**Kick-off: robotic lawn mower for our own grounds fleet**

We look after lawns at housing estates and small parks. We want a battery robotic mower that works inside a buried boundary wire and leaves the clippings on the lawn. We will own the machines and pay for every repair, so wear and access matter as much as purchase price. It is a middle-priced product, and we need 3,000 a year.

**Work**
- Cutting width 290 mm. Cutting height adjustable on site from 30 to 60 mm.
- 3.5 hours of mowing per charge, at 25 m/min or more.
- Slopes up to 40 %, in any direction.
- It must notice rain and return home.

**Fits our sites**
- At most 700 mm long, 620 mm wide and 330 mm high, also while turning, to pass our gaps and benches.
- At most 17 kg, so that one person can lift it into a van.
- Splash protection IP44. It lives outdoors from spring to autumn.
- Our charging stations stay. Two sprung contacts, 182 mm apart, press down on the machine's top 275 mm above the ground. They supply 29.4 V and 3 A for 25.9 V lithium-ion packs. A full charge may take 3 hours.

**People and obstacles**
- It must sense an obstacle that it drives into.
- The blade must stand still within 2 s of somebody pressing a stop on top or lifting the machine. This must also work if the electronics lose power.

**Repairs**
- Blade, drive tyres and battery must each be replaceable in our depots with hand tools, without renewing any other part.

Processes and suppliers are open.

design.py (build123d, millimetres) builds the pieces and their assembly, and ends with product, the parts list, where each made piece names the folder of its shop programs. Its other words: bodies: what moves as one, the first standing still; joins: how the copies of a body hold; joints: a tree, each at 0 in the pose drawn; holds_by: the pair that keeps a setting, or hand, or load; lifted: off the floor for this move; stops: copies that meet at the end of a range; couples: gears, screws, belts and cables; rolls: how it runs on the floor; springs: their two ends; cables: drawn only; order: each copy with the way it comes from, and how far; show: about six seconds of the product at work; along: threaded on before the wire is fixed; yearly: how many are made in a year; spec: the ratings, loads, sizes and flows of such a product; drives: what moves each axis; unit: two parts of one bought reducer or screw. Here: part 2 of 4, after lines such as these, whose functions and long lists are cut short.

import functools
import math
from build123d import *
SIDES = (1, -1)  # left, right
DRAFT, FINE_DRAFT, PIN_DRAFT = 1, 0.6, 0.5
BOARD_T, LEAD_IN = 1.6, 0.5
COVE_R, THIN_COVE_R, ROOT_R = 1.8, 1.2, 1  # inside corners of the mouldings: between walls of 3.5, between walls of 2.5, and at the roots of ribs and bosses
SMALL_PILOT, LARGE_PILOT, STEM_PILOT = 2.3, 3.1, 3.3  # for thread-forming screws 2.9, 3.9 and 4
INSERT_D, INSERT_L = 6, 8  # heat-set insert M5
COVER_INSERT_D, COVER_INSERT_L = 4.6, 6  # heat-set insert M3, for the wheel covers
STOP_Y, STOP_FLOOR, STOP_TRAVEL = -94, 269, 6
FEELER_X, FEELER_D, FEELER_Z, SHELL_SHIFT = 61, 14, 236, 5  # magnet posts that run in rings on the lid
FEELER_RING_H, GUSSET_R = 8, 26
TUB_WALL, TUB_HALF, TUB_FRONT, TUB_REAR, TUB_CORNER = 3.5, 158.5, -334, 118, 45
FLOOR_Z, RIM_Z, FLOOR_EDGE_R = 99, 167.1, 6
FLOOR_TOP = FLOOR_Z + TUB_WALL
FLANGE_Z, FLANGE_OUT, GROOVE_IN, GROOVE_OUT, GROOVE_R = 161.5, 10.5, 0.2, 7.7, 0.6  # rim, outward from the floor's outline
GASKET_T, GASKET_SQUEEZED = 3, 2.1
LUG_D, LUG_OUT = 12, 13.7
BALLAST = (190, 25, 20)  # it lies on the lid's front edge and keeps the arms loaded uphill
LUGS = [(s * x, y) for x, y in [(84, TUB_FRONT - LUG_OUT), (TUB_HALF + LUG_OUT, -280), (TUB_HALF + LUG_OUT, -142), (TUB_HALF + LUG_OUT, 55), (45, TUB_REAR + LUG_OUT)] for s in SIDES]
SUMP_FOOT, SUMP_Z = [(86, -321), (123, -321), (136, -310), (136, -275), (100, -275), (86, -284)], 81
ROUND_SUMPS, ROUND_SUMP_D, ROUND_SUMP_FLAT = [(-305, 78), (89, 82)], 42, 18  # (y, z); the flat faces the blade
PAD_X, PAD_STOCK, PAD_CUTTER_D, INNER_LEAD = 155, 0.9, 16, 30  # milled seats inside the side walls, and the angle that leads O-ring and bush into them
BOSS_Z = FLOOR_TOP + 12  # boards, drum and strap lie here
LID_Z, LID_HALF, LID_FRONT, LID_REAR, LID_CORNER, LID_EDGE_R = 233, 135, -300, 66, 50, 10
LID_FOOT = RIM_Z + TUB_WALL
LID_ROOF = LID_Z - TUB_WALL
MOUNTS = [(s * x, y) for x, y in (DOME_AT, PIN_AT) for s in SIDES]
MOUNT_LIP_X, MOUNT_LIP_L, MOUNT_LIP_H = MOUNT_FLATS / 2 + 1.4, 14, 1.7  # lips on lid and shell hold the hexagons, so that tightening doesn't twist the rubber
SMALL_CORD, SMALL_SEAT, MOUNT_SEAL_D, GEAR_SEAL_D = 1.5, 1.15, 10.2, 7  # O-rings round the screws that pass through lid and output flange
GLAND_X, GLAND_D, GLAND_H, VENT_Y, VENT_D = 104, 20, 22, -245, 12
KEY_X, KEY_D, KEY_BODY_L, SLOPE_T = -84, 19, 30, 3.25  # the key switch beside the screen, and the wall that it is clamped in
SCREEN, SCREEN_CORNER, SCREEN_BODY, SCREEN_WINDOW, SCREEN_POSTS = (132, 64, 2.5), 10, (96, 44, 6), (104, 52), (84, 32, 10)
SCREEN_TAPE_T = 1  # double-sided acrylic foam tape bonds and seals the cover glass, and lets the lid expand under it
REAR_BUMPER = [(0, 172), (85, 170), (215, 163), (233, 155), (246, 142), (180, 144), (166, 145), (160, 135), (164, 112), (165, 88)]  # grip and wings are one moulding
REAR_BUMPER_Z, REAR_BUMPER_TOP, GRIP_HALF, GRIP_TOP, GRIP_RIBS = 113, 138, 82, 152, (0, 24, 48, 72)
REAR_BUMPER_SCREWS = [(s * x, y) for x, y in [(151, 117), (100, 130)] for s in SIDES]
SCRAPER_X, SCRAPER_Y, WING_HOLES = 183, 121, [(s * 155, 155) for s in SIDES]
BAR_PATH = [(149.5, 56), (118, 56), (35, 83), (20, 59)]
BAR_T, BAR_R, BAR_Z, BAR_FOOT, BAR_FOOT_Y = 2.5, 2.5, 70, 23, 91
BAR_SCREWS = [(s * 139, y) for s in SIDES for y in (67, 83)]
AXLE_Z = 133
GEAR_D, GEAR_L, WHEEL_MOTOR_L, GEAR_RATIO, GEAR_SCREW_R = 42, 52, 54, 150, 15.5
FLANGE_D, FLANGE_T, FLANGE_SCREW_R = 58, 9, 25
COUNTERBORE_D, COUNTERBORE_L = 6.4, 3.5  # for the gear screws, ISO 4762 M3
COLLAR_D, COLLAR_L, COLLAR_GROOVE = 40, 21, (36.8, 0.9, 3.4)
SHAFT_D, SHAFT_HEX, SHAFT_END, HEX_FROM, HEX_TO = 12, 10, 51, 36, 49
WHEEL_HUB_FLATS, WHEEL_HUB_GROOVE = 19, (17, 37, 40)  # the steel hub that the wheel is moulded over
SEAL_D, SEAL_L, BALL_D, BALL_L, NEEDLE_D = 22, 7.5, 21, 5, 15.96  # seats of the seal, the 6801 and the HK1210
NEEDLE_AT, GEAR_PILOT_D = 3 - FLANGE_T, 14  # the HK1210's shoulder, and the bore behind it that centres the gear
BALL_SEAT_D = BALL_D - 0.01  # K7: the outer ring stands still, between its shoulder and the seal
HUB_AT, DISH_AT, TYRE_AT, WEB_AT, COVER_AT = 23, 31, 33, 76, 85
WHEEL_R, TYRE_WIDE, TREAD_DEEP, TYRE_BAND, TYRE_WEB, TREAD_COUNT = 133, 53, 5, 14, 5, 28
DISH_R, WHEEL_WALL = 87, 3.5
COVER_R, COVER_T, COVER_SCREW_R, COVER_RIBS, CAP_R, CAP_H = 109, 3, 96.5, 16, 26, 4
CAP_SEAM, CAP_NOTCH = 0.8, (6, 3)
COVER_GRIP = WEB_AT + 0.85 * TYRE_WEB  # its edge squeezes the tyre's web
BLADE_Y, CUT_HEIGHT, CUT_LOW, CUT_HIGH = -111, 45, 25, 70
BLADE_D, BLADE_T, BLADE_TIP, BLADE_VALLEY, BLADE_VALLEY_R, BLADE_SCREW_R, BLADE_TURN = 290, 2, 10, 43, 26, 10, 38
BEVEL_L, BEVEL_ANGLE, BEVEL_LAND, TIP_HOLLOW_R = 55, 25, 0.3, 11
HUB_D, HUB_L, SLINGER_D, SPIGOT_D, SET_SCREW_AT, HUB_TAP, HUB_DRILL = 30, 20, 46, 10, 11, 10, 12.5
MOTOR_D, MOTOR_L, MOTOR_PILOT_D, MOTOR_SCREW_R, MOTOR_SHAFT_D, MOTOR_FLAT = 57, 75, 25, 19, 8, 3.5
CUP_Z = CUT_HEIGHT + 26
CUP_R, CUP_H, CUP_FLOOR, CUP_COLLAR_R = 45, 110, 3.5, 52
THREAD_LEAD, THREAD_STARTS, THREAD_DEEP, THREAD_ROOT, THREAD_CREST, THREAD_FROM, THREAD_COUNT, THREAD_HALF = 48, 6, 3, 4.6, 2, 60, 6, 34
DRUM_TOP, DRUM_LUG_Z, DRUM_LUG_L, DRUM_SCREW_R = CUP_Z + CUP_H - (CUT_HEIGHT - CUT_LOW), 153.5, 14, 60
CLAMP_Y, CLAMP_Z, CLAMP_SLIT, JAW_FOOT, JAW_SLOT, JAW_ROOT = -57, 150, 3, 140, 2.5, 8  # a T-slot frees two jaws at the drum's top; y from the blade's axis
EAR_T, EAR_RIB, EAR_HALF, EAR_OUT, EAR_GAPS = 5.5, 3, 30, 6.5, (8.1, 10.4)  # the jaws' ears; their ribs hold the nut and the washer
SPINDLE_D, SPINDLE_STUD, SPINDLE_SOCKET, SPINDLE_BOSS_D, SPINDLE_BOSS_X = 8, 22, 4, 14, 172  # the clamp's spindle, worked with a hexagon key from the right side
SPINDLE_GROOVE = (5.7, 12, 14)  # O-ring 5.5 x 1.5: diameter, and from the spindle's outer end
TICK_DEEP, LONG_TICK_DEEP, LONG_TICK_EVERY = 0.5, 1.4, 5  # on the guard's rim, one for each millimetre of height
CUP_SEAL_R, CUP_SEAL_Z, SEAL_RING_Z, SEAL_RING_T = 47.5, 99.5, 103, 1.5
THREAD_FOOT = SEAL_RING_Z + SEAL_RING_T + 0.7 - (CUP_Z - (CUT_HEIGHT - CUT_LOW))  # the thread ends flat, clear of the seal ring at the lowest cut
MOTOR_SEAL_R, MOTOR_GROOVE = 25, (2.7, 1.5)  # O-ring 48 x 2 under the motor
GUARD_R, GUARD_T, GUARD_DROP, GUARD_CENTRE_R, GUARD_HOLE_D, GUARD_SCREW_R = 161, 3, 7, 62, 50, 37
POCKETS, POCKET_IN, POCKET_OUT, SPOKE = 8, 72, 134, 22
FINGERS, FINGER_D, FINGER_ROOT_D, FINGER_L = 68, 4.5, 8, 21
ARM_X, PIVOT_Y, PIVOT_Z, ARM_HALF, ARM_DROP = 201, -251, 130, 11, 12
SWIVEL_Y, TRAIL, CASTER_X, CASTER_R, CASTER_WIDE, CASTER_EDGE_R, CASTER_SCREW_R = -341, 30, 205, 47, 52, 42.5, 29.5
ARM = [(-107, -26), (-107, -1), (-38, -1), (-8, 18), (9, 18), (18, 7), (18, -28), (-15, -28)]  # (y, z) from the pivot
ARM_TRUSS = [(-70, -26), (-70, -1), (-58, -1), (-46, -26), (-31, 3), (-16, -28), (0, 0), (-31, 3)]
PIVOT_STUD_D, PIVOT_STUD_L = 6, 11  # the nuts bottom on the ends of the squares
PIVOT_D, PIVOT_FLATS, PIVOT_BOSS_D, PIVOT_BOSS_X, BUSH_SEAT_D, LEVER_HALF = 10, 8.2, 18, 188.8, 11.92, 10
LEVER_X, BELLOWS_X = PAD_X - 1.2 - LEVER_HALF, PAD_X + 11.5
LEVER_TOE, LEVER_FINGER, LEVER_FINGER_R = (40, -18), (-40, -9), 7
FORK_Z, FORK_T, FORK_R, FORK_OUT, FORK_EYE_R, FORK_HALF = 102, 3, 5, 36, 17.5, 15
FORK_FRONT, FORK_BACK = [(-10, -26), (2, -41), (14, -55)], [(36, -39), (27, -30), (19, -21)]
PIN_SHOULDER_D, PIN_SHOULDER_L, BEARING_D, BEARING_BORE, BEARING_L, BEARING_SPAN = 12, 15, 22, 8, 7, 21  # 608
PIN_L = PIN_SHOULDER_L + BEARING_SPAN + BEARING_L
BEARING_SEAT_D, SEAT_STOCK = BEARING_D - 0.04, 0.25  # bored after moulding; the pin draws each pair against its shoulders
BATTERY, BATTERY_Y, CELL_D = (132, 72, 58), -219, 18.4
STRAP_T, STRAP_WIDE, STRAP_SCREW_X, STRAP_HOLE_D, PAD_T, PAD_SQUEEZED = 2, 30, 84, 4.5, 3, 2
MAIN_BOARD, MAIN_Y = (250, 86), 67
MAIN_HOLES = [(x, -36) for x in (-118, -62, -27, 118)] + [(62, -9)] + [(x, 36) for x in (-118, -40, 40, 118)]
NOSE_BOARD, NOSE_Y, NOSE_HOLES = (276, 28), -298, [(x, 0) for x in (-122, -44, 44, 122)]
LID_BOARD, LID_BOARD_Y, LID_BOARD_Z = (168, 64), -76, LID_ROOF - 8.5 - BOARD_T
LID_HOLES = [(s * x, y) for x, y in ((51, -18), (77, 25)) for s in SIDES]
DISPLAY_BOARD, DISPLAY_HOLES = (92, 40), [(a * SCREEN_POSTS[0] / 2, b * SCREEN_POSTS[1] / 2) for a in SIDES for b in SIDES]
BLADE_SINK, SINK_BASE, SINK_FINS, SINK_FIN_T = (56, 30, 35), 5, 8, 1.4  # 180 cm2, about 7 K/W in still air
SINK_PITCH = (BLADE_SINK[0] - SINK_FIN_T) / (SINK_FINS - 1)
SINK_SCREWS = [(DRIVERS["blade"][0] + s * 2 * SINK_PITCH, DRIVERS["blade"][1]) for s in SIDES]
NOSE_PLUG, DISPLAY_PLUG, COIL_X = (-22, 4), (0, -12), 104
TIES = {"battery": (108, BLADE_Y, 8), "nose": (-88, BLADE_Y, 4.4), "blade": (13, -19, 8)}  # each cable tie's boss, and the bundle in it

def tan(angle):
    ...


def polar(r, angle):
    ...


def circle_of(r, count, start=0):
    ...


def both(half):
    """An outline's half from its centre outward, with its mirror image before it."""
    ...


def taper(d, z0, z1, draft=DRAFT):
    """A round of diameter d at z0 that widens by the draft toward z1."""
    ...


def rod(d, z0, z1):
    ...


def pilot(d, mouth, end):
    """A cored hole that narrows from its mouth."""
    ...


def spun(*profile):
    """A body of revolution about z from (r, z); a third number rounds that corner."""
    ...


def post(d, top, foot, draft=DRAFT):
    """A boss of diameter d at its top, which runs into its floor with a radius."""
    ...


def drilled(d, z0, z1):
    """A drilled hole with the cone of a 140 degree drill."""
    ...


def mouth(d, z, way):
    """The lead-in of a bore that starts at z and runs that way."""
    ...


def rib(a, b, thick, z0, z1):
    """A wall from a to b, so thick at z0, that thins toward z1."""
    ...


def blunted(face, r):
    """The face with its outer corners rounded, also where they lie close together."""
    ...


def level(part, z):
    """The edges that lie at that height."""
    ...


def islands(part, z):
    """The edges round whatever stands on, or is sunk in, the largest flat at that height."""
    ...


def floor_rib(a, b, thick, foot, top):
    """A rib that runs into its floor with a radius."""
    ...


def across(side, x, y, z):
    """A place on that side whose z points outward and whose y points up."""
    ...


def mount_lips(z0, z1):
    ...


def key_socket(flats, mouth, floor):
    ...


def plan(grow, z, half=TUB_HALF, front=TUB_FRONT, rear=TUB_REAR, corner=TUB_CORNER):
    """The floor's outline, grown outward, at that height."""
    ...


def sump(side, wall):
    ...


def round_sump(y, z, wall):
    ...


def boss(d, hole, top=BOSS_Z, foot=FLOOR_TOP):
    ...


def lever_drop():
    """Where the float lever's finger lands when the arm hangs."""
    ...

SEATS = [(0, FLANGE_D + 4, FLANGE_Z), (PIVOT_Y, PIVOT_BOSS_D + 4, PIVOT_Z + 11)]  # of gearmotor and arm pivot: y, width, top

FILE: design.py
def tub_moulding():
    """The tub before its seats are milled, their mouths chamfered, and its bores reamed and drilled."""
    lean = (RIM_Z - FLOOR_Z) * tan(DRAFT)
    with BuildPart() as room:
        extrude(plan(lean - TUB_WALL, RIM_Z), FLOOR_TOP - RIM_Z, taper=DRAFT)
        fillet(room.faces().sort_by(Axis.Z)[0].edges(), 1.5)
    with BuildPart() as tub:
        extrude(plan(lean, RIM_Z), FLOOR_Z - RIM_Z, taper=DRAFT)
        fillet(tub.faces().sort_by(Axis.Z)[0].edges(), FLOOR_EDGE_R)
        # rim with its lugs, and the posts of the rear bumper
        extrude(plan(FLANGE_OUT, RIM_Z), FLANGE_Z - RIM_Z, taper=DRAFT)
        fillet(islands(tub, FLANGE_Z), COVE_R)
        with Locations(*LUGS):
            add(taper(LUG_D, RIM_Z, RIM_Z - INSERT_L, -DRAFT))
        for x, y in REAR_BUMPER_SCREWS:
            foot = Vector(math.copysign(min(abs(x), TUB_HALF - TUB_CORNER), x), TUB_REAR - TUB_CORNER)
            way = (Vector(x, y) - foot).normalized()
            add([Pos(x, y) * taper(9.5, RIM_Z, REAR_BUMPER_TOP, -DRAFT), rib(foot + way * (TUB_CORNER - 1), (x, y), 3, FLANGE_Z + 1, REAR_BUMPER_TOP + 1)])
            fillet(tub.edges(Select.NEW).filter_by(lambda e: e.bounding_box().size.Z > 15), ROOT_R)
        # sumps; the boundary coils hang into the two at the front corners
        add([sump(side, 0) for side in SIDES] + [round_sump(y, z, 0) for y, z in ROUND_SUMPS])
        add(room.part, mode=Mode.SUBTRACT)
        fillet(islands(tub, RIM_Z), THIN_COVE_R)  # it clears the root of the lid's lip
        add([sump(side, TUB_WALL) for side in SIDES] + [round_sump(y, z, TUB_WALL) for y, z in ROUND_SUMPS], mode=Mode.SUBTRACT)
        with BuildPart(mode=Mode.SUBTRACT) as groove:  # of the gasket
            extrude(plan(GROOVE_OUT, RIM_Z), -GASKET_SQUEEZED)
            extrude(plan(GROOVE_IN, RIM_Z), -GASKET_SQUEEZED, mode=Mode.SUBTRACT)
            fillet(level(groove, RIM_Z - GASKET_SQUEEZED), GROOVE_R)
        # collar of the cutting unit, with the seat of its O-ring
        with Locations((0, BLADE_Y)):
            add(spun((CUP_R, FLOOR_Z - 3), (CUP_R + 5, FLOOR_Z - 3), (CUP_R + 7, FLOOR_Z), (CUP_R + 7.5, SEAL_RING_Z), (CUP_R, SEAL_RING_Z)))
            add([rod(2 * CUP_R + 0.5, FLOOR_Z - 3, CUP_SEAL_Z), taper(2 * CUP_SEAL_R, CUP_SEAL_Z, SEAL_RING_Z, FINE_DRAFT)], mode=Mode.SUBTRACT)
        fillet(level(tub, CUP_SEAL_Z).sort_by(SortBy.LENGTH)[-1], GROOVE_R)
        fillet(islands(tub, FLOOR_Z), THIN_COVE_R)
        # bosses, battery cradle and floor ribs
        add([Pos(x, BLADE_Y + y) * boss(8.5, LARGE_PILOT) for x, y in circle_of(DRUM_SCREW_R, 4, 45)]
            + [Pos(s * STRAP_SCREW_X, BATTERY_Y) * boss(8.5, LARGE_PILOT) for s in SIDES]
            + [Pos(x, MAIN_Y + y) * boss(6.5, SMALL_PILOT) for x, y in MAIN_HOLES]
            + [Pos(x, NOSE_Y + y) * (post(6.5, BOSS_Z, SUMP_Z + TUB_WALL if abs(x) > COIL_X else FLOOR_TOP) - pilot(SMALL_PILOT, BOSS_Z, FLOOR_TOP)) for x, y in NOSE_HOLES]
            + [Pos(x, y) * post(LUG_D, FLOOR_Z + 13, FLOOR_TOP) for x, y in BAR_SCREWS]
            + [Pos(x, y) * boss(8.5, LARGE_PILOT) for x, y, _ in TIES.values()])
        ribs = [floor_rib((-56, BATTERY_Y + s * (BATTERY[1] / 2 + 1.4)), (56, BATTERY_Y + s * (BATTERY[1] / 2 + 1.4)), 2.4, FLOOR_TOP, BOSS_Z) for s in SIDES]
        for s in SIDES:
            ribs.append(floor_rib((s * (BATTERY[0] / 2 + 1.4), BATTERY_Y - 26), (s * (BATTERY[0] / 2 + 1.4), BATTERY_Y + 26), 2.4, FLOOR_TOP, BOSS_Z - 3))
            ribs += [floor_rib((s * (CUP_R + 7), BLADE_Y + y), (s * (PAD_X + 1), BLADE_Y + 3 * y), 2.2, FLOOR_TOP, BOSS_Z - 4) for y in (-14, 14)]
            # the float lever's two stops
            ribs.append(floor_rib((s * (LEVER_X - 8), PIVOT_Y + LEVER_TOE[0] - 4), (s * (PAD_X + 1), PIVOT_Y + LEVER_TOE[0] - 4), 4, FLOOR_TOP, PIVOT_Z + LEVER_TOE[1]))
            ribs.append(floor_rib((s * (LEVER_X - 7), lever_drop()[0]), (s * (PAD_X + 1), lever_drop()[0]), 4, FLOOR_TOP, lever_drop()[1]))
        add(ribs)
        # seats of the gearmotors, and bosses of the arm pivots
        for s in SIDES:
            add([rib((s * (PAD_X - PAD_STOCK), y), (s * (PAD_X + 2), y), wide, FLOOR_TOP - 0.5, top) for y, wide, top in SEATS])
            with Locations(across(s, PAD_X, 0, AXLE_Z)):
                with PolarLocations(FLANGE_SCREW_R, 4, 45):
                    add(taper(9.5, 5, 1, 3))
                    add(taper(4.4, -1, 5, FINE_DRAFT), mode=Mode.SUBTRACT)
                add(taper(COLLAR_D, -1, 6, FINE_DRAFT), mode=Mode.SUBTRACT)
            with Locations(across(s, 0, PIVOT_Y, PIVOT_Z)):
                add([taper(PIVOT_BOSS_D, PIVOT_BOSS_X, PAD_X + 1, FINE_DRAFT), rib((0, -20), (0, 24), 3, PAD_X + 2, PAD_X + 11), rib((-20, 0), (20, 0), 3, PAD_X + 2, PAD_X + 11)])
                fillet(tub.edges(Select.NEW).filter_by(lambda e: abs(e.center().X) < TUB_HALF + lean), ROOT_R)
                add(pilot(BUSH_SEAT_D - 0.4, PIVOT_BOSS_X, PAD_X - 1), mode=Mode.SUBTRACT)
        # on the right side: the boss of the clamp spindle, and the index that the height is read against
        with Locations(across(-1, 0, BLADE_Y + CLAMP_Y, CLAMP_Z)):
            add(taper(SPINDLE_BOSS_D, SPINDLE_BOSS_X, TUB_HALF))
            fillet(tub.edges(Select.NEW), ROOT_R)
            add(pilot(SPINDLE_D - 1, SPINDLE_BOSS_X, TUB_HALF), mode=Mode.SUBTRACT)
        add(rib((1 - TUB_HALF, BLADE_Y), (-GUARD_R - 1, BLADE_Y), 2.6, FLANGE_Z + 1, FLOOR_Z + FLOOR_EDGE_R))
        add([Pos(x, y) * rod(INSERT_D, RIM_Z, RIM_Z - INSERT_L) for x, y in LUGS]
            + [Pos(x, y) * rod(INSERT_D, FLOOR_Z, FLOOR_Z + INSERT_L + 2) for x, y in BAR_SCREWS]
            + [Pos(x, y) * pilot(LARGE_PILOT, REAR_BUMPER_TOP, RIM_Z - 3) for x, y in REAR_BUMPER_SCREWS]
            + [Pos(x, NOSE_Y + y) * pilot(4, SUMP_Z, FLOOR_TOP - 3) for x, y in NOSE_HOLES if abs(x) > COIL_X], mode=Mode.SUBTRACT)
    return tub.part


def make_tub():
    with BuildPart() as tub:
        add(tub_moulding())
        with BuildSketch(Plane.XY.offset(FLOOR_TOP)):
            for y, wide, _ in SEATS:
                with Locations(*[(s * (PAD_X - PAD_CUTTER_D / 2), y) for s in SIDES]):
                    SlotCenterToCenter(wide, PAD_CUTTER_D, rotation=90)
        extrude(amount=RIM_Z - FLOOR_TOP, mode=Mode.SUBTRACT)
        for s in SIDES:
            add([across(s, PAD_X, 0, AXLE_Z) * taper(COLLAR_D + 2 * LEAD_IN, 0, 2, -INNER_LEAD), across(s, PAD_X, PIVOT_Y, PIVOT_Z) * taper(BUSH_SEAT_D + 2 * LEAD_IN, 0, 2, -INNER_LEAD)], mode=Mode.SUBTRACT)
            add([across(s, 0, PIVOT_Y, PIVOT_Z) * bore for bore in (rod(BUSH_SEAT_D, PAD_X, PIVOT_BOSS_X), mouth(BUSH_SEAT_D, PIVOT_BOSS_X, -1))], mode=Mode.SUBTRACT)
        add([across(-1, 0, BLADE_Y + CLAMP_Y, CLAMP_Z) * bore for bore in (rod(SPINDLE_D + 0.1, PAD_X - 2, SPINDLE_BOSS_X), mouth(SPINDLE_D + 0.1, SPINDLE_BOSS_X, -1))], mode=Mode.SUBTRACT)
    return tub.part


def gasket_outline():
    with BuildSketch() as outline:
        add(plan(GROOVE_OUT - 0.7, 0))
        add(plan(GROOVE_IN + 0.7, 0), mode=Mode.SUBTRACT)
    return outline.sketch


def make_gasket():
    with BuildPart() as gasket:
        extrude(gasket_outline(), GASKET_T)
    return gasket.part


def screen_plane():
    """The middle of the lid's sloping rear face; its y runs up the slope."""
    foot, top = Vector(0, TUB_REAR - 1, LID_FOOT), Vector(0, LID_REAR, LID_Z)
    return Plane(foot + (top - foot) * 0.48, x_dir=(-1, 0, 0), z_dir=Vector(-1, 0, 0).cross(top - foot))


def screen_seat():
    return screen_plane().offset(SCREEN_TAPE_T)


def screen_tape_outline():
    with BuildSketch() as outline:
        RectangleRounded(*SCREEN[:2], SCREEN_CORNER)
        RectangleRounded(SCREEN_WINDOW[0] + 1, SCREEN_WINDOW[1] + 1, 3, mode=Mode.SUBTRACT)
    return outline.sketch


def make_screen_tape():
    with BuildPart() as tape:
        extrude(screen_tape_outline(), SCREEN_TAPE_T)
    return tape.part


def key_place():
    return screen_plane().location * Pos(KEY_X, 0)


def lid_moulding():
    inset, roof = 4.2, dict(half=LID_HALF, front=LID_FRONT, rear=LID_REAR, corner=LID_CORNER)
    with BuildPart() as room:
        loft([plan(-1 - inset, LID_FOOT), plan(-inset, LID_Z, **roof)], ruled=True)
        split(bisect_by=Plane.XY.offset(LID_ROOF), keep=Keep.BOTTOM)
        fillet(room.faces().sort_by(Axis.Z)[-1].edges(), LID_EDGE_R - TUB_WALL)
        extrude(plan(-1 - inset, LID_FOOT), -10, taper=-DRAFT)
        fillet(level(room, LID_FOOT), COVE_R)
    with BuildPart() as lid:
        loft([plan(-1, LID_FOOT), plan(0, LID_Z, **roof)], ruled=True)
        fillet(lid.faces().sort_by(Axis.Z)[-1].edges(), LID_EDGE_R)
        extrude(plan(FLANGE_OUT, RIM_Z), TUB_WALL, taper=DRAFT)
        fillet(islands(lid, LID_FOOT), COVE_R)
        extrude(plan(-2.6, RIM_Z), -4, taper=3)  # the lip that finds the tub
        fillet(islands(lid, RIM_Z), THIN_COVE_R)
        with Locations(*LUGS):
            add(taper(LUG_D, RIM_Z, LID_FOOT, -DRAFT))
            add(taper(5.5, RIM_Z, LID_FOOT), mode=Mode.SUBTRACT)
        add(room.part, mode=Mode.SUBTRACT)
        with Locations(*[(s * FEELER_X, STOP_Y) for s in SIDES]):  # rings that limit the shell's shift
            r, top = FEELER_D / 2 + SHELL_SHIFT - (FEELER_Z - LID_Z) * tan(FINE_DRAFT), LID_Z + FEELER_RING_H
            add(post(FEELER_D + 2 * SHELL_SHIFT + 5, top, LID_Z))
            add(spun((0, LID_Z), (r, LID_Z, ROOT_R), (r + FEELER_RING_H * tan(FINE_DRAFT), top), (0, top)), mode=Mode.SUBTRACT)
        add([Pos(x, LID_BOARD_Y + y) * boss(6.5, SMALL_PILOT, LID_BOARD_Z + BOARD_T, LID_ROOF) for x, y in LID_HOLES])
        add([floor_rib((-LID_HALF + 3, y), (LID_HALF - 3, y), 2.2, LID_ROOF, LID_ROOF - 9) for y in (-210, -165, 15)])
        add([Pos(x, y) * taper(6.5, LID_ROOF, LID_Z) for x, y in MOUNTS] + [Pos(x, y) * taper(d + 0.2, LID_ROOF, LID_Z) for x, y, d in [(GLAND_X, STOP_Y, GLAND_D), (-GLAND_X, STOP_Y, GLAND_D), (0, VENT_Y, VENT_D)]], mode=Mode.SUBTRACT)
        with Locations(*MOUNTS):
            add(mount_lips(LID_Z - 1, LID_Z + MOUNT_LIP_H))
            add(taper(MOUNT_SEAL_D, LID_Z - SMALL_SEAT, LID_Z), mode=Mode.SUBTRACT)
        with BuildSketch(Plane.XY.offset(LID_FOOT + 4)):
            with Locations((0, screen_plane().origin.Y)):
                RectangleRounded(SCREEN_WINDOW[0], SCREEN_WINDOW[1] * abs(screen_plane().y_dir.Y), 3)
        extrude(amount=LID_ROOF - LID_FOOT - 4, taper=-FINE_DRAFT, mode=Mode.SUBTRACT)
    return lid.part


def make_lid():
    with BuildPart() as lid:
        add(lid_moulding())
        add([key_place() * bore for bore in (rod(KEY_D + 0.2, 0, -SLOPE_T - 1), mouth(KEY_D + 0.2, 0, -1))], mode=Mode.SUBTRACT)
    return lid.part


def make_ballast():
    """A piece of flat bar, held by the lid's two front screws."""
    with BuildPart() as bar:
        Box(*BALLAST, align=(Align.CENTER, Align.CENTER, Align.MIN))
        chamfer(bar.edges(), LEAD_IN)
        with Locations(*[(x, 0) for x, _ in LUGS[:2]]):
            add(rod(5.5, 0, BALLAST[2]), mode=Mode.SUBTRACT)
    return bar.part


def rear_bumper_body(wall):
    """The grip stands higher than the two wings; with a wall, their hollow."""
    with BuildPart() as body:
        for z in (REAR_BUMPER_Z, GRIP_TOP):
            with BuildSketch(Plane.XY.offset(z)):
                Polygon(*both(REAR_BUMPER), align=None)
                offset(amount=-0.1 - wall - (z - REAR_BUMPER_Z) * tan(FINE_DRAFT), kind=Kind.INTERSECTION)
        loft(ruled=True)
        extrude(plan(1.5 + wall, REAR_BUMPER_Z), GRIP_TOP - REAR_BUMPER_Z, taper=-DRAFT, mode=Mode.SUBTRACT)
        with BuildSketch(Plane.XZ) as rear:
            half = GRIP_HALF - 0.7 * wall
            top = both([(half - 6, GRIP_TOP - wall - 0.5), (half + 4, REAR_BUMPER_TOP - wall), (260, REAR_BUMPER_TOP - wall)])
            Polygon(*top, (260, FLOOR_Z), (-260, FLOOR_Z), align=None)
            fillet(rear.vertices().filter_by(lambda v: abs(v.X) < 100), 5)
        extrude(amount=-200, mode=Mode.INTERSECT)
    return body.part

def make_rear_bumper():
    wall = 3.5
    front, back, between = TUB_REAR - 2, REAR_BUMPER[0][1], GRIP_HALF + 6
    ribs = [rib((x, front), (x, back), 2.6, GRIP_TOP, REAR_BUMPER_Z + 6) for x in sorted({s * x for x in GRIP_RIBS for s in SIDES})]
    ribs += [rib((s * x, front), (s * x, back), 2.6, REAR_BUMPER_TOP, REAR_BUMPER_Z + 4) for x in (between, 114) for s in SIDES]
    ribs.append(rib((-between, 155), (between, 155), 2.6, GRIP_TOP, REAR_BUMPER_Z + 8))
    with BuildPart() as hollow:
        add(rear_bumper_body(wall))
        add(ribs, mode=Mode.SUBTRACT)
    with BuildPart() as bumper:
        add(rear_bumper_body(0))
        add(hollow.part, mode=Mode.SUBTRACT)
        add([rib((s * SCRAPER_X, SCRAPER_Y), (s * SCRAPER_X, 146), 4.4, REAR_BUMPER_Z, REAR_BUMPER_TOP - 4) for s in SIDES])
        with Locations(*REAR_BUMPER_SCREWS, *WING_HOLES):
            add(taper(4.3, REAR_BUMPER_TOP - wall, REAR_BUMPER_TOP), mode=Mode.SUBTRACT)
    return bumper.part


def bar_foot():
    """The flat of the rear bar's left foot, behind its bend."""
    x, y = BAR_PATH[0]
    with BuildSketch() as foot:
        with Locations((x, y + BAR_T / 2 + BAR_R)):
            Rectangle(BAR_FOOT, BAR_FOOT_Y - y - BAR_T / 2 - BAR_R, align=(Align.MAX, Align.MIN))
        fillet(foot.vertices().group_by(Axis.Y)[-1], 5)
        with Locations(*BAR_SCREWS[:2]):
            Circle(2.9, mode=Mode.SUBTRACT)
    return foot.sketch


def bend(plane, r, thick, wide):
    """A quarter bend in the plane's first quadrant, so wide along its normal."""
    with BuildPart() as part:
        with BuildSketch(plane):
            Circle(r + thick)
            Circle(r, mode=Mode.SUBTRACT)
            Rectangle(r + thick, r + thick, align=Align.MIN, mode=Mode.INTERSECT)
        extrude(amount=wide)
    return part.part


def make_rear_bar():
    top, (x, y) = FLOOR_Z - BAR_T - BAR_R, BAR_PATH[0]
    with BuildPart() as bar:
        extrude(Plane.XY.offset(FLOOR_Z - BAR_T) * bar_foot(), BAR_T)
        add(bend(Plane((x, y + BAR_T / 2 + BAR_R, top), x_dir=(0, -1, 0), z_dir=(-1, 0, 0)), BAR_R, BAR_T, BAR_FOOT))
        mirror(about=Plane.YZ)
        with BuildSketch(Plane.XY.offset(BAR_Z)):
            with BuildLine():
                FilletPolyline(*both(BAR_PATH[::-1]), radius=BAR_R + BAR_T / 2)
            trace(line_width=BAR_T)
        extrude(amount=top - BAR_Z)
    return bar.part


STRAP_TOP = FLOOR_TOP + BATTERY[2] + PAD_SQUEEZED + STRAP_T / 2 - BOSS_Z
STRAP_PATH = both([(BATTERY[0] / 2 + 4.5, STRAP_TOP), (BATTERY[0] / 2 + 4.5, STRAP_T / 2), (STRAP_SCREW_X + 8, STRAP_T / 2)])


def make_battery_strap():
    with BuildPart() as strap:
        with BuildSketch(Plane.XZ):
            with BuildLine():
                FilletPolyline(*STRAP_PATH, radius=1.5 * STRAP_T)
            trace(line_width=STRAP_T)
        extrude(amount=STRAP_WIDE / 2, both=True)
        with Locations(*[(s * STRAP_SCREW_X, 0) for s in SIDES]):
            add(rod(STRAP_HOLE_D, 0, STRAP_T), mode=Mode.SUBTRACT)
    return strap.part


def pad_outline():
    with BuildSketch() as outline:
        RectangleRounded(BATTERY[0] - 22, STRAP_WIDE - 2, 3)
    return outline.sketch


def make_battery_pad():
    with BuildPart() as pad:
        extrude(pad_outline(), PAD_T)
    return pad.part


def board(size, holes):
    with BuildPart() as laminate:
        with BuildSketch():
            RectangleRounded(*size, 3)
            with Locations(*holes):
                Circle(1.6, mode=Mode.SUBTRACT)
        extrude(amount=BOARD_T)
    return laminate.part


def make_main_board():
    return board(MAIN_BOARD, MAIN_HOLES + SINK_SCREWS)


def sink_section():
    """The extrusion, across its fins."""
    wide, _, high = BLADE_SINK
    with BuildSketch() as section:
        Rectangle(wide, SINK_BASE, align=(Align.CENTER, Align.MIN))
        with GridLocations(SINK_PITCH, 0, SINK_FINS, 1):
            Rectangle(SINK_FIN_T, high, align=(Align.CENTER, Align.MIN))
    return section.sketch


def make_blade_sink():
    with BuildPart() as sink:
        extrude(Plane.XZ * sink_section(), BLADE_SINK[1] / 2, both=True)
        with GridLocations(4 * SINK_PITCH, 0, 2, 1):
            add(rod(3, 0, SINK_BASE), mode=Mode.SUBTRACT)
    return sink.part


def make_nose_board():
    return board(NOSE_BOARD, NOSE_HOLES)


def make_lid_board():
    return board(LID_BOARD, LID_HOLES)


def make_display_board():
    return board(DISPLAY_BOARD, DISPLAY_HOLES)


# ---------------------------------------------------------------- drive wheels

BALL_AT = COLLAR_L - SEAL_L - BALL_L
FLANGE_BORE = [(SEAL_D / 2 + 0.5, COLLAR_L), (SEAL_D / 2, COLLAR_L - 0.5), (SEAL_D / 2, BALL_AT + BALL_L), (BALL_SEAT_D / 2, BALL_AT + BALL_L - LEAD_IN), (BALL_SEAT_D / 2, BALL_AT), (BALL_D / 2 - 1.2, BALL_AT),
               (BALL_D / 2 - 1.2, BALL_AT - 2), (NEEDLE_D / 2, BALL_AT - 4.3), (NEEDLE_D / 2, NEEDLE_AT), (GEAR_PILOT_D / 2, NEEDLE_AT), (GEAR_PILOT_D / 2, LEAD_IN - FLANGE_T), (GEAR_PILOT_D / 2 + LEAD_IN, -FLANGE_T)]


def make_output_flange():
    r, plate, (groove_d, start, end) = COLLAR_D / 2 - 0.03, FLANGE_D / 2, COLLAR_GROOVE
    with BuildPart() as flange:
        add(spun((plate, -FLANGE_T), (plate, -0.8), (plate - 0.8, 0), (r, 0), (r, start), (groove_d / 2, start), (groove_d / 2, end), (r, end), (r, COLLAR_L - 0.5), (r - 0.5, COLLAR_L), *FLANGE_BORE))
        with PolarLocations(FLANGE_SCREW_R, 4, 45):
            add(rod(4, -FLANGE_T, 0), mode=Mode.SUBTRACT)
        with PolarLocations(GEAR_SCREW_R, 4):
            add([rod(3.4, -FLANGE_T, COLLAR_L), rod(COUNTERBORE_D, COLLAR_L - COUNTERBORE_L, COLLAR_L), rod(GEAR_SEAL_D, -FLANGE_T, SMALL_SEAT - FLANGE_T)], mode=Mode.SUBTRACT)
    return flange.part


WHEEL_HUB_END = SHAFT_END + WHEEL_WALL
WHEEL_HUB_BORE = [(SHAFT_D / 2 + LEAD_IN, HUB_AT), (SHAFT_D / 2, HUB_AT + LEAD_IN), (SHAFT_D / 2, HEX_FROM - 1), (SHAFT_HEX / 2, HEX_FROM)]


def wheel_hub_blank():
    groove_d, start, end = WHEEL_HUB_GROOVE
    with BuildPart() as blank:
        add(hexagon(WHEEL_HUB_FLATS, HUB_AT, WHEEL_HUB_END))
        add(Pos(0, 0, start) * ring(groove_d, 2 * WHEEL_HUB_FLATS, end - start), mode=Mode.SUBTRACT)
    return blank.part


def make_wheel_hub():
    """The round carries the wheel, the hexagon drives it, and the bolt draws the floor onto the shaft's end."""
    with BuildPart() as hub:
        add(wheel_hub_blank())
        add([spun((0, HUB_AT), *WHEEL_HUB_BORE, (SHAFT_HEX / 2, SHAFT_END), (0, SHAFT_END)), hexagon(SHAFT_HEX, HEX_FROM - 1, HEX_TO), rod(6.6, SHAFT_END, WHEEL_HUB_END)], mode=Mode.SUBTRACT)
    return hub.part


def wheel_body():
    w, rim, floor, boss_r = WHEEL_WALL, COVER_R - 2, WHEEL_HUB_END, WHEEL_HUB_FLATS / 2 + 4.5
    with BuildPart() as spoke:
        add(rib((boss_r - 1.5, 0), (DISH_R + 1, 0), 3, HUB_AT + 1, floor - 1))
        add(spun((0, HUB_AT + 2), (23, HUB_AT + 2), (39, DISH_AT + 2), (DISH_R - 2, DISH_AT + 2), (DISH_R + 0.5, DISH_AT + 5), (DISH_R + 0.5, floor), (0, floor)), mode=Mode.INTERSECT)
    with BuildPart() as wheel:
        add(spun((0, floor), (boss_r, floor), (boss_r + 0.5, HUB_AT + w, COVE_R), (23, HUB_AT + w, 2 * w), (39, DISH_AT + w, 2 * w), (DISH_R - 1, DISH_AT + w, w), (DISH_R, WEB_AT, COVE_R + w), (rim, WEB_AT), (rim - 0.1, WEB_AT - w),
                 (DISH_R + w, WEB_AT - w, COVE_R), (DISH_R + w - 1, DISH_AT + 4), (DISH_R - 1.5, DISH_AT), (40, DISH_AT), (24, HUB_AT), (0, HUB_AT)))
        with PolarLocations(0, 8, 22.5):
            add(spoke.part)
        fillet(wheel.edges(Select.NEW).filter_by(lambda e: e.center().Z < floor - 2), THIN_COVE_R)
        with PolarLocations(COVER_SCREW_R, 8, 90):
            add([post(8, WEB_AT - 16, WEB_AT - w), rib((DISH_R + 2 - COVER_SCREW_R, 0), (0, 0), 2.6, WEB_AT - 3, WEB_AT - 15)])
            add([rod(COVER_INSERT_D, WEB_AT, WEB_AT - COVER_INSERT_L), pilot(3.4, WEB_AT, WEB_AT - 13.5)], mode=Mode.SUBTRACT)
    return wheel.part


def make_wheel():
    with BuildPart() as wheel:
        add(wheel_body())
        add(wheel_hub_blank(), mode=Mode.SUBTRACT)
    return wheel.part


def make_tyre():
    """Open toward the tub, so that the tread flexes and sheds mud."""
    face, band, web = TYRE_AT + TYRE_WIDE, WHEEL_R - TREAD_DEEP - TYRE_BAND, WEB_AT + TYRE_WEB
    with BuildPart() as scallop:
        with BuildSketch(Plane.YZ.offset(WHEEL_R - TREAD_DEEP)) as outline:
            Polygon((-12, -1), (12, -1), (7.5, 24.5), (-7.5, 24.5), align=None)
            fillet(outline.vertices().group_by(Axis.Y)[-1], 5)
        extrude(amount=TREAD_DEEP + 1)
    with BuildPart() as tyre:
        add(spun((band + 1, TYRE_AT), (WHEEL_R, TYRE_AT), (WHEEL_R, face - 2), (WHEEL_R - 6, face), (COVER_R + 7, face), (COVER_R + 3, web), (DISH_R + 1, web), (DISH_R + 1, WEB_AT), (band - 2, WEB_AT), (band, WEB_AT - 2)))
        with PolarLocations(0, TREAD_COUNT):
            add([Pos(0, 0, TYRE_AT) * scallop.part, Location((0, 0, face), (180, 0, 180 / TREAD_COUNT)) * scallop.part], mode=Mode.SUBTRACT)
        with PolarLocations(COVER_SCREW_R, 8, 90):
            add(rod(11.2, WEB_AT, web), mode=Mode.SUBTRACT)
    return tyre.part


def make_wheel_cover():
    back, top = COVER_AT - COVER_T, COVER_AT + CAP_H
    with BuildPart() as spoke:
        with BuildSketch(Plane.XY.offset(COVER_AT)):
            SlotCenterToCenter(54, 5.5)
        extrude(amount=1.6, taper=35)
    with BuildPart() as cover:
        add(spun((0, top), (CAP_R - 2, top), (CAP_R, COVER_AT), (COVER_R - 1.5, COVER_AT), (COVER_R - 0.1, COVER_AT - 1.5), (COVER_R, COVER_GRIP), (COVER_R - 3, COVER_GRIP), (COVER_R - 3.2, back),
                 (CAP_R - 2, back), (CAP_R - 4, top - COVER_T), (0, top - COVER_T)))
        with PolarLocations(58, COVER_RIBS):
            add(spoke.part)
        seam = CAP_R + CAP_SEAM
        add(spun((CAP_R, COVER_AT), (seam, COVER_AT), (seam - 0.2, COVER_AT - CAP_SEAM), (CAP_R + 0.2, COVER_AT - CAP_SEAM)), mode=Mode.SUBTRACT)
        add(rib((-CAP_NOTCH[0] / 2, 0.5 - seam), (CAP_NOTCH[0] / 2, 0.5 - seam), CAP_NOTCH[1], top, COVER_AT - CAP_SEAM), mode=Mode.SUBTRACT)
        with PolarLocations(COVER_SCREW_R, 8, 90):
            add(taper(10.6, WEB_AT, back + 1, 2))
            add([taper(7.4, WEB_AT + 4.5, COVER_AT), taper(3.4, WEB_AT, WEB_AT + 4.5)], mode=Mode.SUBTRACT)
    return cover.part


# ---------------------------------------------------------------- cutting unit

def blade_outline():
    tip = math.sqrt(BLADE_D ** 2 - BLADE_TIP ** 2) / 2
    with BuildSketch() as star:
        Polygon(*[Vector(corner).rotate(Axis.Z, 90 * k) for k in range(4) for corner in ((tip, -BLADE_TIP / 2), (tip, BLADE_TIP / 2), polar(BLADE_VALLEY, 45))], align=None)
        fillet(star.vertices().filter_by(lambda v: math.hypot(v.X, v.Y) < BLADE_D / 4), BLADE_VALLEY_R)
        with PolarLocations(tip + math.sqrt(TIP_HOLLOW_R ** 2 - (BLADE_TIP / 2 - 1) ** 2), 4):
            Circle(TIP_HOLLOW_R, mode=Mode.SUBTRACT)
        Circle(SPIGOT_D / 2 + 0.1, mode=Mode.SUBTRACT)
        with PolarLocations(BLADE_SCREW_R, 4):
            Circle(2.2, mode=Mode.SUBTRACT)
    return star.sketch


def blade_bevels():
    """The line of each cutting edge, with the steel on its left; it leaves the blade where the bevel runs out."""
    tip, valley = Vector(math.sqrt(BLADE_D ** 2 - BLADE_TIP ** 2) / 2, BLADE_TIP / 2), Vector(polar(BLADE_VALLEY, 45))
    way, width = (valley - tip).normalized(), BLADE_T / tan(BEVEL_ANGLE)
    out = Vector(way.Y, -way.X)
    start, end = tip + out * (BEVEL_LAND / tan(BEVEL_ANGLE)), tip + way * 1.7 * BEVEL_L + out * width
    start, end = start - (end - start) * 0.05, end + (end - start) * 0.05
    edges = [(start, end), (Vector(end.X, -end.Y), Vector(start.X, -start.Y))]
    return [[p.rotate(Axis.Z, 90 * k) for p in edge] for k in range(4) for edge in edges]


def make_blade():
    with BuildPart() as blade:
        extrude(blade_outline(), BLADE_T)
        for start, end in blade_bevels():
            with BuildSketch(Plane(start, x_dir=Vector(0, 0, 1).cross(end - start), z_dir=end - start)):
                Polygon((0, BLADE_T), (0, -1), ((BLADE_T + 1) / tan(BEVEL_ANGLE), -1), align=None)
            extrude(amount=(end - start).length, mode=Mode.SUBTRACT)
    return blade.part


HUB_BORE_L = HUB_L - 5
HUB_PROFILE = [(SPIGOT_D / 2 - 0.3, -BLADE_T), (SPIGOT_D / 2, 0.3 - BLADE_T), (SPIGOT_D / 2, 0), (HUB_D / 2, 0), (HUB_D / 2, HUB_L - 3), (SLINGER_D / 2, HUB_L - 3), (SLINGER_D / 2, HUB_L)]


def make_blade_hub():
    with BuildPart() as hub:
        add(spun((0, -BLADE_T), *HUB_PROFILE, (0, HUB_L)))
        add([rod(MOTOR_SHAFT_D, HUB_L - HUB_BORE_L, HUB_L), mouth(MOTOR_SHAFT_D, HUB_L, -1), rod(4.3, -BLADE_T, HUB_L)], mode=Mode.SUBTRACT)
        with PolarLocations(BLADE_SCREW_R, 4):
            add([rod(4, 0, HUB_TAP), drilled(3.3, 0, HUB_DRILL)], mode=Mode.SUBTRACT)
        add(Rot(0, 0, 45) * across(1, 0, 0, SET_SCREW_AT) * rod(4, 0, HUB_D), mode=Mode.SUBTRACT)
    return hub.part


def make_motor_cup():
    """Its thread is broken off where the two side slides meet."""
    span, pitch = 150, THREAD_LEAD / THREAD_STARTS
    with BuildPart() as flight:
        rise, under_root = THREAD_LEAD * span / 360, THREAD_ROOT / 2 + (THREAD_ROOT - THREAD_CREST) / (2 * THREAD_DEEP)
        with BuildSketch(Plane.XZ):
            Polygon((CUP_R - 1, -under_root), (CUP_R + THREAD_DEEP, -THREAD_CREST / 2), (CUP_R + THREAD_DEEP, THREAD_CREST / 2), (CUP_R - 1, under_root), align=None)
        sweep(path=Edge.make_helix(THREAD_LEAD, rise, CUP_R), is_frenet=True)
    with BuildPart() as trimmed:
        add(Location((0, 0, -rise / 2), (0, 0, -span / 2)) * flight.part)
        with BuildSketch(Plane.XY.offset(-rise)):
            Polygon((0, -THREAD_HALF - 1), (60, 1 - THREAD_HALF), (60, THREAD_HALF - 1), (0, THREAD_HALF + 1), align=None)
        extrude(amount=2 * rise, mode=Mode.INTERSECT)
    with BuildPart() as flights:
        add([Location((0, 0, THREAD_FROM + pitch * k), (0, 0, turn)) * trimmed.part for k in range(THREAD_COUNT) for turn in (0, 180)])
        split(bisect_by=Plane.XY.offset(THREAD_FOOT))
    with BuildPart() as cup:
        add(Rot(0, 0, 90) * spun((0, 0), (CUP_R - 1, 0), (CUP_R, 2), (CUP_R, CUP_H, THIN_COVE_R), (CUP_COLLAR_R, CUP_H), (CUP_COLLAR_R - 0.1, CUP_H + 3), (CUP_R - 2.4, CUP_H + 3, 3), (CUP_R - 3.6, CUP_FLOOR, COVE_R), (0, CUP_FLOOR)))
        add(flights.part)
        with PolarLocations(GUARD_SCREW_R, 4):
            add([post(8, 17, CUP_FLOOR), rib((0, 0), (CUP_R - 2 - GUARD_SCREW_R, 0), 3, 2, 16)])
            add(pilot(LARGE_PILOT, 0, 14.5), mode=Mode.SUBTRACT)
        wide, deep = MOTOR_GROOVE
        add([taper(MOTOR_PILOT_D + 0.1, CUP_FLOOR, 0, FINE_DRAFT), Pos(0, 0, CUP_FLOOR - deep) * ring(2 * MOTOR_SEAL_R - wide, 2 * MOTOR_SEAL_R + wide, deep)], mode=Mode.SUBTRACT)
        with PolarLocations(MOTOR_SCREW_R, 4, 45):
            add(taper(4.4, CUP_FLOOR, 0, FINE_DRAFT), mode=Mode.SUBTRACT)
    return cup.part


def drum_lug():
    """One tooth of the nut, a short chord of the cup's groove."""
    pitch, slope, play = THREAD_LEAD / THREAD_STARTS, (THREAD_ROOT - THREAD_CREST) / (2 * THREAD_DEEP), 0.15
    with BuildPart() as lug:
        for s in SIDES:
            rise = s * DRUM_LUG_L / 2 * THREAD_LEAD / (math.tau * (CUP_R + THREAD_DEEP / 2))
            with BuildSketch(Plane.XZ.offset(-s * DRUM_LUG_L / 2)):
                edge = [(CUP_R + depth, (pitch - THREAD_ROOT) / 2 + slope * depth - play) for depth in (0.3, THREAD_DEEP + 0.9)]
                Polygon(*[(r, DRUM_LUG_Z + rise - h) for r, h in edge], *[(r, DRUM_LUG_Z + rise + h) for r, h in edge[::-1]], align=None)
        loft(ruled=True)
    return lug.part


DRUM_BORE = CUP_R + THREAD_DEEP + 0.3
EAR_X = CLAMP_SLIT / 2 + EAR_T


def drum_ear(side, gap):
    """A plate at the slit, and two ribs that run from it into the jaw."""
    tip, root = CLAMP_Y - EAR_OUT, -math.sqrt((DRUM_BORE + 2) ** 2 - EAR_HALF ** 2)
    with BuildPart() as ear:
        with BuildSketch(Plane.XY.offset(JAW_FOOT)):
            Polygon(*[(side * x, y) for x, y in ((0, tip), (EAR_X, tip), (EAR_HALF, root - 3), (EAR_HALF, root), (0, root))], align=None)
        extrude(amount=DRUM_TOP - JAW_FOOT, dir=(0, 0, 1))
        for start, half, lean, mode in ((0, gap / 2 + EAR_RIB, FINE_DRAFT, Mode.INTERSECT), (EAR_X, gap / 2, -FINE_DRAFT, Mode.SUBTRACT)):
            with BuildSketch(Plane.YZ.offset(side * start)):
                edge = [(y, half + (y - CLAMP_Y) * tan(lean)) for y in (tip - 1, root + 1)]
                Polygon(*[(y, CLAMP_Z - h) for y, h in edge], *[(y, CLAMP_Z + h) for y, h in edge[::-1]], align=None)
            extrude(amount=EAR_HALF + 1, dir=(side, 0, 0), mode=mode)
        add(rod(2 * DRUM_BORE + 3, JAW_FOOT, DRUM_TOP), mode=Mode.SUBTRACT)
    return ear.part


def drum_slots():
    """The T-slot, which widens toward the front."""
    far, lean = CLAMP_Y - 40, tan(FINE_DRAFT)
    with BuildPart() as slots:
        with BuildSketch(Plane.YZ):
            grow, middle = (-JAW_ROOT - far) * lean, JAW_FOOT - JAW_SLOT / 2 - 0.5
            Polygon((-JAW_ROOT, middle + JAW_SLOT / 2), (far, middle + JAW_SLOT / 2 + grow), (far, middle - JAW_SLOT / 2 - grow), (-JAW_ROOT, middle - JAW_SLOT / 2), align=None)
        extrude(amount=DRUM_BORE + 6, both=True)
        with BuildSketch(Plane.XY.offset(middle)):
            grow = (-CUP_R - far) * lean
            Polygon((CLAMP_SLIT / 2, 1 - CUP_R), (-CLAMP_SLIT / 2, 1 - CUP_R), (-CLAMP_SLIT / 2 - grow, far), (CLAMP_SLIT / 2 + grow, far), align=None)
        extrude(amount=DRUM_TOP - middle)
    return slots.part


def drum_moulding():
    """Its lugs lie between two flights of the cup's thread from the lowest cut to the highest; drawn shut, the jaws wedge them into it."""
    bore, foot, shelf, pitch = DRUM_BORE, SEAL_RING_Z + SEAL_RING_T, BOSS_Z + 3.5, THREAD_LEAD / THREAD_STARTS
    with BuildPart() as flange:
        add(spun((bore + 2, BOSS_Z - 3), (bore + 3.5, BOSS_Z - 3), (bore + 3.6, BOSS_Z - 0.2, COVE_R), (DRUM_SCREW_R - 4.5, BOSS_Z), (DRUM_SCREW_R + 6, BOSS_Z),
                 (DRUM_SCREW_R + 5.9, shelf), (bore + 3.6, shelf, COVE_R), (bore + 3.5, shelf + 3), (bore + 2, shelf + 3)))
        with Locations((0, 0, BOSS_Z - 3)):  # open under the ears
            Box(2 * EAR_HALF + 10, 2 * DRUM_SCREW_R + 20, 10, align=(Align.CENTER, Align.MAX, Align.MIN), mode=Mode.SUBTRACT)
    with BuildPart() as drum:
        add([spun((bore + 1, foot), (bore + 3.6, foot), (bore + 3.8, BOSS_Z), (bore + 3, DRUM_TOP), (bore + 0.1 + LEAD_IN, DRUM_TOP), (bore + 0.1, DRUM_TOP - LEAD_IN), (bore, DRUM_LUG_Z)), flange.part])
        with PolarLocations(0, THREAD_STARTS, (DRUM_LUG_Z - CUP_Z - THREAD_FROM - pitch / 2) % pitch * 360 / THREAD_LEAD):
            add(drum_lug())
        with PolarLocations(bore + 7, 3, 0, 270):
            add(rib((-5, 0), (5, 0), 2.4, shelf - 1, JAW_FOOT - JAW_SLOT - 2))
        with PolarLocations(DRUM_SCREW_R, 4, 45):
            add(taper(4.3, BOSS_Z, shelf), mode=Mode.SUBTRACT)
        add([drum_ear(s, gap) for s, gap in zip(SIDES, EAR_GAPS)])
        add(drum_slots(), mode=Mode.SUBTRACT)
    return drum.part


def make_drum():
    with BuildPart() as drum:
        add(drum_moulding())
        add(across(1, 0, CLAMP_Y, CLAMP_Z) * rod(5.5, -EAR_X, EAR_X), mode=Mode.SUBTRACT)
    return drum.part


SPINDLE_L = SPINDLE_BOSS_X - EAR_X - 1  # from its shoulder on the washer to its outer end
SPINDLE_TIP = [(2, -SPINDLE_STUD), (2.5, LEAD_IN - SPINDLE_STUD), (2.5, 0), (SPINDLE_D / 2 - 0.3, 0), (SPINDLE_D / 2, 0.3)]


def make_clamp_spindle():
    r, (groove_d, near, far) = SPINDLE_D / 2, SPINDLE_GROOVE
    groove = [(r, SPINDLE_L - far), (groove_d / 2, SPINDLE_L - far), (groove_d / 2, SPINDLE_L - near), (r, SPINDLE_L - near)]
    with BuildPart() as spindle:
        add(spun((0, -SPINDLE_STUD), *SPINDLE_TIP, *groove, (r, SPINDLE_L - LEAD_IN), (r - LEAD_IN, SPINDLE_L), (0, SPINDLE_L)))
        add(key_socket(SPINDLE_SOCKET, SPINDLE_L, SPINDLE_L - SPINDLE_SOCKET), mode=Mode.SUBTRACT)
    return spindle.part


def make_seal_ring():
    return ring(2 * CUP_R + 0.8, 2 * CUP_R + 15, SEAL_RING_T)


def guard_pocket(grow):
    with BuildSketch() as pocket:
        Circle(POCKET_OUT + grow)
        Circle(POCKET_IN - grow, mode=Mode.SUBTRACT)
        apex = (SPOKE / 2 - grow) / math.sin(math.pi / POCKETS)
        Polygon((apex, 0), (apex + GUARD_R, -GUARD_R * tan(180 / POCKETS)), (apex + GUARD_R, GUARD_R * tan(180 / POCKETS)), align=None, mode=Mode.INTERSECT)
        fillet(pocket.vertices(), 9 + grow)
    return pocket.sketch


def height_tick(height):
    """A notch in the guard's rim; it stands under the tub's index at that cutting height."""
    deep = TICK_DEEP if height % LONG_TICK_EVERY else LONG_TICK_DEEP
    with BuildPart() as notch:
        with BuildSketch(Plane.YZ.offset(GUARD_R - 5)):
            Polygon((0, -0.5 - deep), (0.8, 0), (-0.8, 0), align=None)
        extrude(amount=6)
    return Rot(0, 0, 180 - 360 * (height - CUT_HEIGHT) / THREAD_LEAD) * notch.part


def make_guard():
    plate, low, r = -GUARD_DROP, -GUARD_DROP - GUARD_T, GUARD_CENTRE_R
    with BuildPart() as hump:
        extrude(Plane.XY.offset(plate) * guard_pocket(2), GUARD_DROP, taper=15)
    with BuildPart() as hollow:
        extrude(Plane.XY.offset(low) * guard_pocket(-0.2), GUARD_DROP, taper=15)
    with BuildPart() as guard:
        add(spun((GUARD_HOLE_D / 2, 0), (r, 0), (r + 3, plate), (GUARD_R - 3.5, plate), (GUARD_R - 3, -0.5), (GUARD_R - 0.3, -0.5), (GUARD_R, low), (r + 1, low), (r - 2, -GUARD_T), (GUARD_HOLE_D / 2, -GUARD_T)))
        with PolarLocations(0, POCKETS, 180 / POCKETS):
            add(hump.part)
            add(hollow.part, mode=Mode.SUBTRACT)
        with PolarLocations(GUARD_R - FINGER_ROOT_D / 2 - 0.3, FINGERS):
            add(spun((0, low), (FINGER_ROOT_D / 2, low), (FINGER_D / 2 + 0.5, low - 7), (FINGER_D / 2, low - FINGER_L), (1.2, low - FINGER_L), (0.95, low - 1), (0, low - 1)))
        with PolarLocations(GUARD_SCREW_R, 4):
            add(rod(4.3, -GUARD_T, 0), mode=Mode.SUBTRACT)
        add([height_tick(height) for height in range(CUT_LOW, CUT_HIGH + 1)], mode=Mode.SUBTRACT)
    return guard.part


# ---------------------------------------------------------------- front arms and casters

def shaft_square(play):
    with BuildSketch() as section:
        Circle(PIVOT_D / 2 + play / 2)
        Rectangle(PIVOT_FLATS + play, PIVOT_FLATS + play, mode=Mode.INTERSECT)
    return section.sketch


def square_socket(half):
    """Through a hub about z: it fits at its middle, and has a lead-in at both ends."""
    with BuildPart() as socket:
        extrude(shaft_square(0.02), half, taper=-PIN_DRAFT)
        extrude(Plane.XY.offset(half) * shaft_square(0.8), -0.4, taper=45)
        mirror(about=Plane.XY)
    return socket.part


SWIVEL_SEAT = FORK_Z + PIN_SHOULDER_L - PIVOT_Z
SWIVEL_TOP = SWIVEL_SEAT + BEARING_SPAN + BEARING_L
SWIVEL_R, CAP_BEAD = BEARING_D / 2 + 3, 0.4  # the cap snaps over a bead


def make_front_arm():
    """Alike on both faces, so that it serves left and right."""
    web, wall, foot = 1.5, 3, ARM[0][1]
    with BuildSketch() as outline:
        Polygon(*ARM, align=None)
        fillet(outline.vertices(), 4)
    with BuildSketch() as pockets:
        Polygon(*ARM, align=None)
        offset(amount=-wall, kind=Kind.INTERSECTION)
        for a, b in zip(ARM_TRUSS, ARM_TRUSS[1:]):
            if a[1] != b[1]:
                SlotCenterPoint(((a[0] + b[0]) / 2, (a[1] + b[1]) / 2), b, 2.2, mode=Mode.SUBTRACT)
        Circle(PIVOT_D / 2 + 4, mode=Mode.SUBTRACT)
    barrel = rod(2 * SWIVEL_R, foot + 0.5, SWIVEL_TOP)
    front, *bays = (Plane.YZ.offset(ARM_HALF) * pockets.sketch).faces().sort_by(Axis.Y)
    with BuildPart() as front_bay:
        extrude(front, web - ARM_HALF, taper=DRAFT)
        add(Pos(0, SWIVEL_Y - PIVOT_Y) * barrel, mode=Mode.SUBTRACT)
        behind_barrel = front_bay.solids().sort_by(Axis.Y)[-1]  # before it, a radius would make one thick wall of two
        fillet(behind_barrel.edges().filter_by(lambda e: e.center().X < ARM_HALF - 0.1), ROOT_R)
    with BuildPart() as truss_bays:
        extrude([blunted(bay, THIN_COVE_R) for bay in bays], web - ARM_HALF, dir=(1, 0, 0), taper=DRAFT)
        fillet(truss_bays.edges().group_by(Axis.X)[0], ROOT_R)
    with BuildPart() as arm:
        extrude(Plane.YZ * outline.sketch, ARM_HALF, taper=DRAFT)
        add([front_bay.part, truss_bays.part], mode=Mode.SUBTRACT)
        mirror(about=Plane.YZ)
        add(across(1, 0, 0, 0) * square_socket(ARM_HALF), mode=Mode.SUBTRACT)
        with Locations((0, SWIVEL_Y - PIVOT_Y)):
            add([barrel, Pos(0, 0, SWIVEL_TOP) * spun((0, 0), (SWIVEL_R, 0), (SWIVEL_R + CAP_BEAD, -1.2), (SWIVEL_R + CAP_BEAD, -2.4), (0, -2.4))])
            add([taper(BEARING_SEAT_D + 2 * LEAD_IN, SWIVEL_SEAT, foot - 1, FINE_DRAFT), taper(BEARING_D - 3, SWIVEL_TOP, SWIVEL_SEAT, FINE_DRAFT)], mode=Mode.SUBTRACT)
            for start, way in ((SWIVEL_SEAT, 1), (SWIVEL_TOP, -1)):
                add([mouth(BEARING_SEAT_D, start, way), rod(BEARING_SEAT_D, start, start + way * BEARING_L)], mode=Mode.SUBTRACT)
    return arm.part


def make_swivel_cap():
    r = SWIVEL_R + 0.03
    with BuildPart() as cap:
        add(spun((r + CAP_BEAD, -7), (r + 2, -7), (r + 1.85, 1.6), (8.6, 1.6), (8, 11), (0, 11), (0, 9.4), (6.5, 9.4), (7, 0), (r + 0.1, 0), (r + CAP_BEAD, -1.1), (r + CAP_BEAD + 0.03, -2.45), (r, -2.45), (r + 0.04, -4)))
    return cap.part

def make_float_lever():
    with BuildSketch() as outline:
        y, z = LEVER_TOE
        Polygon((0, 8), (y, z + 7), (y, z), (y - 9, z), (0, -9), (LEVER_FINGER[0], LEVER_FINGER[1] - 4), (LEVER_FINGER[0], LEVER_FINGER[1] + 5), align=None)
        with Locations(LEVER_FINGER):
            Circle(LEVER_FINGER_R)
    with BuildPart() as lever:
        extrude(outline.sketch, 2, both=True)
        add([taper(PIVOT_D + 8.6, s * LEVER_HALF, 0) for s in SIDES])
        add(square_socket(LEVER_HALF), mode=Mode.SUBTRACT)
        with Locations(LEVER_FINGER):
            add(rod(8.1, -2, 2), mode=Mode.SUBTRACT)
    return lever.part


PIVOT_HUBS = ((LEVER_X - LEVER_HALF, LEVER_X + LEVER_HALF), (ARM_X + ARM_HALF, ARM_X - ARM_HALF))  # each square's end and its shoulder: as long as its hub
PIVOT_ENDS = (PIVOT_HUBS[0][0] - PIVOT_STUD_L, PIVOT_HUBS[1][0] + PIVOT_STUD_L)
PIVOT_RELIEF = (4.7, 1.6)


def make_pivot_shaft():
    (a, b), ((c, inner), (d, outer)), (neck, wide), r, stud = PIVOT_ENDS, PIVOT_HUBS, PIVOT_RELIEF, PIVOT_D / 2 - 0.02, PIVOT_STUD_D / 2
    with BuildPart() as shaft:
        add(spun((0, a), (stud - 0.7, a), (stud, a + 0.7), (stud, c - wide), (neck / 2, c - wide), (neck / 2, c), (r - LEAD_IN, c), (r, c + LEAD_IN),
                 (r, d - LEAD_IN), (r - LEAD_IN, d), (neck / 2, d), (neck / 2, d + wide), (stud, d + wide), (stud, b - 0.7), (stud - 0.7, b), (0, b)))
        for low, high in ((a, inner), (outer, b)):
            with Locations((0, 0, (low + high) / 2)), PolarLocations(PIVOT_FLATS / 2 + 1, 4):
                Box(2, PIVOT_D, high - low, mode=Mode.SUBTRACT)
    return shaft.part


def make_bellows():
    r, length, folds = PIVOT_BOSS_D / 2, ARM_X - ARM_HALF - BELLOWS_X, 5
    step = length / folds
    crests = [corner for k in range(folds) for corner in ((r + 1.3, k * step), (r + 3.6, (k + 0.4) * step), (r + 3.6, (k + 0.6) * step))]
    with BuildPart() as bellows:
        add(spun((r - 0.15, 0), *crests, (r + 1.3, length), (r - 0.15, length)))
    return bellows.part


def fork_top():
    with BuildSketch() as top:
        Circle(FORK_HALF)
        Rectangle(FORK_OUT - FORK_R, 2 * FORK_HALF, align=(Align.MIN, Align.CENTER))
        Circle(3.2, mode=Mode.SUBTRACT)
    return top.sketch


def fork_leg():
    """(y, z) from the swivel's axis and the fork's top."""
    start, axle = -FORK_T - FORK_R, (TRAIL, CASTER_R - FORK_Z)
    with BuildSketch() as leg:
        with BuildLine():
            Spline((-FORK_HALF, start), *FORK_FRONT, tangents=((0, -1), (1, -1.3)))
            Spline(*FORK_BACK, (FORK_HALF, start), tangents=((-1, 0.8), (0, 1)))
            Line(FORK_FRONT[-1], FORK_BACK[0])
            Line((FORK_HALF, start), (-FORK_HALF, start))
        make_face()
        with Locations(axle):
            Circle(FORK_EYE_R)
            Circle(3.2, mode=Mode.SUBTRACT)
    return leg.sketch


def make_left_fork():
    with BuildPart() as fork:
        extrude(fork_top(), -FORK_T)
        add(bend(Plane((FORK_OUT - FORK_R, FORK_HALF, -FORK_T - FORK_R), x_dir=(1, 0, 0), z_dir=(0, -1, 0)), FORK_R, FORK_T, 2 * FORK_HALF))
        extrude(Plane.YZ.offset(FORK_OUT) * fork_leg(), FORK_T)
    return fork.part


def make_right_fork():
    with BuildPart() as fork:
        add(make_left_fork())
        mirror(about=Plane.YZ, mode=Mode.REPLACE)
    return fork.part


CASTER_PIN_PROFILE = [(BEARING_BORE / 2 - 0.51, PIN_L), (BEARING_BORE / 2 - 0.01, PIN_L - 0.5), (BEARING_BORE / 2 - 0.01, PIN_SHOULDER_L), (PIN_SHOULDER_D / 2 - 0.3, PIN_SHOULDER_L), (PIN_SHOULDER_D / 2, PIN_SHOULDER_L - 0.3), (PIN_SHOULDER_D / 2, 0)]
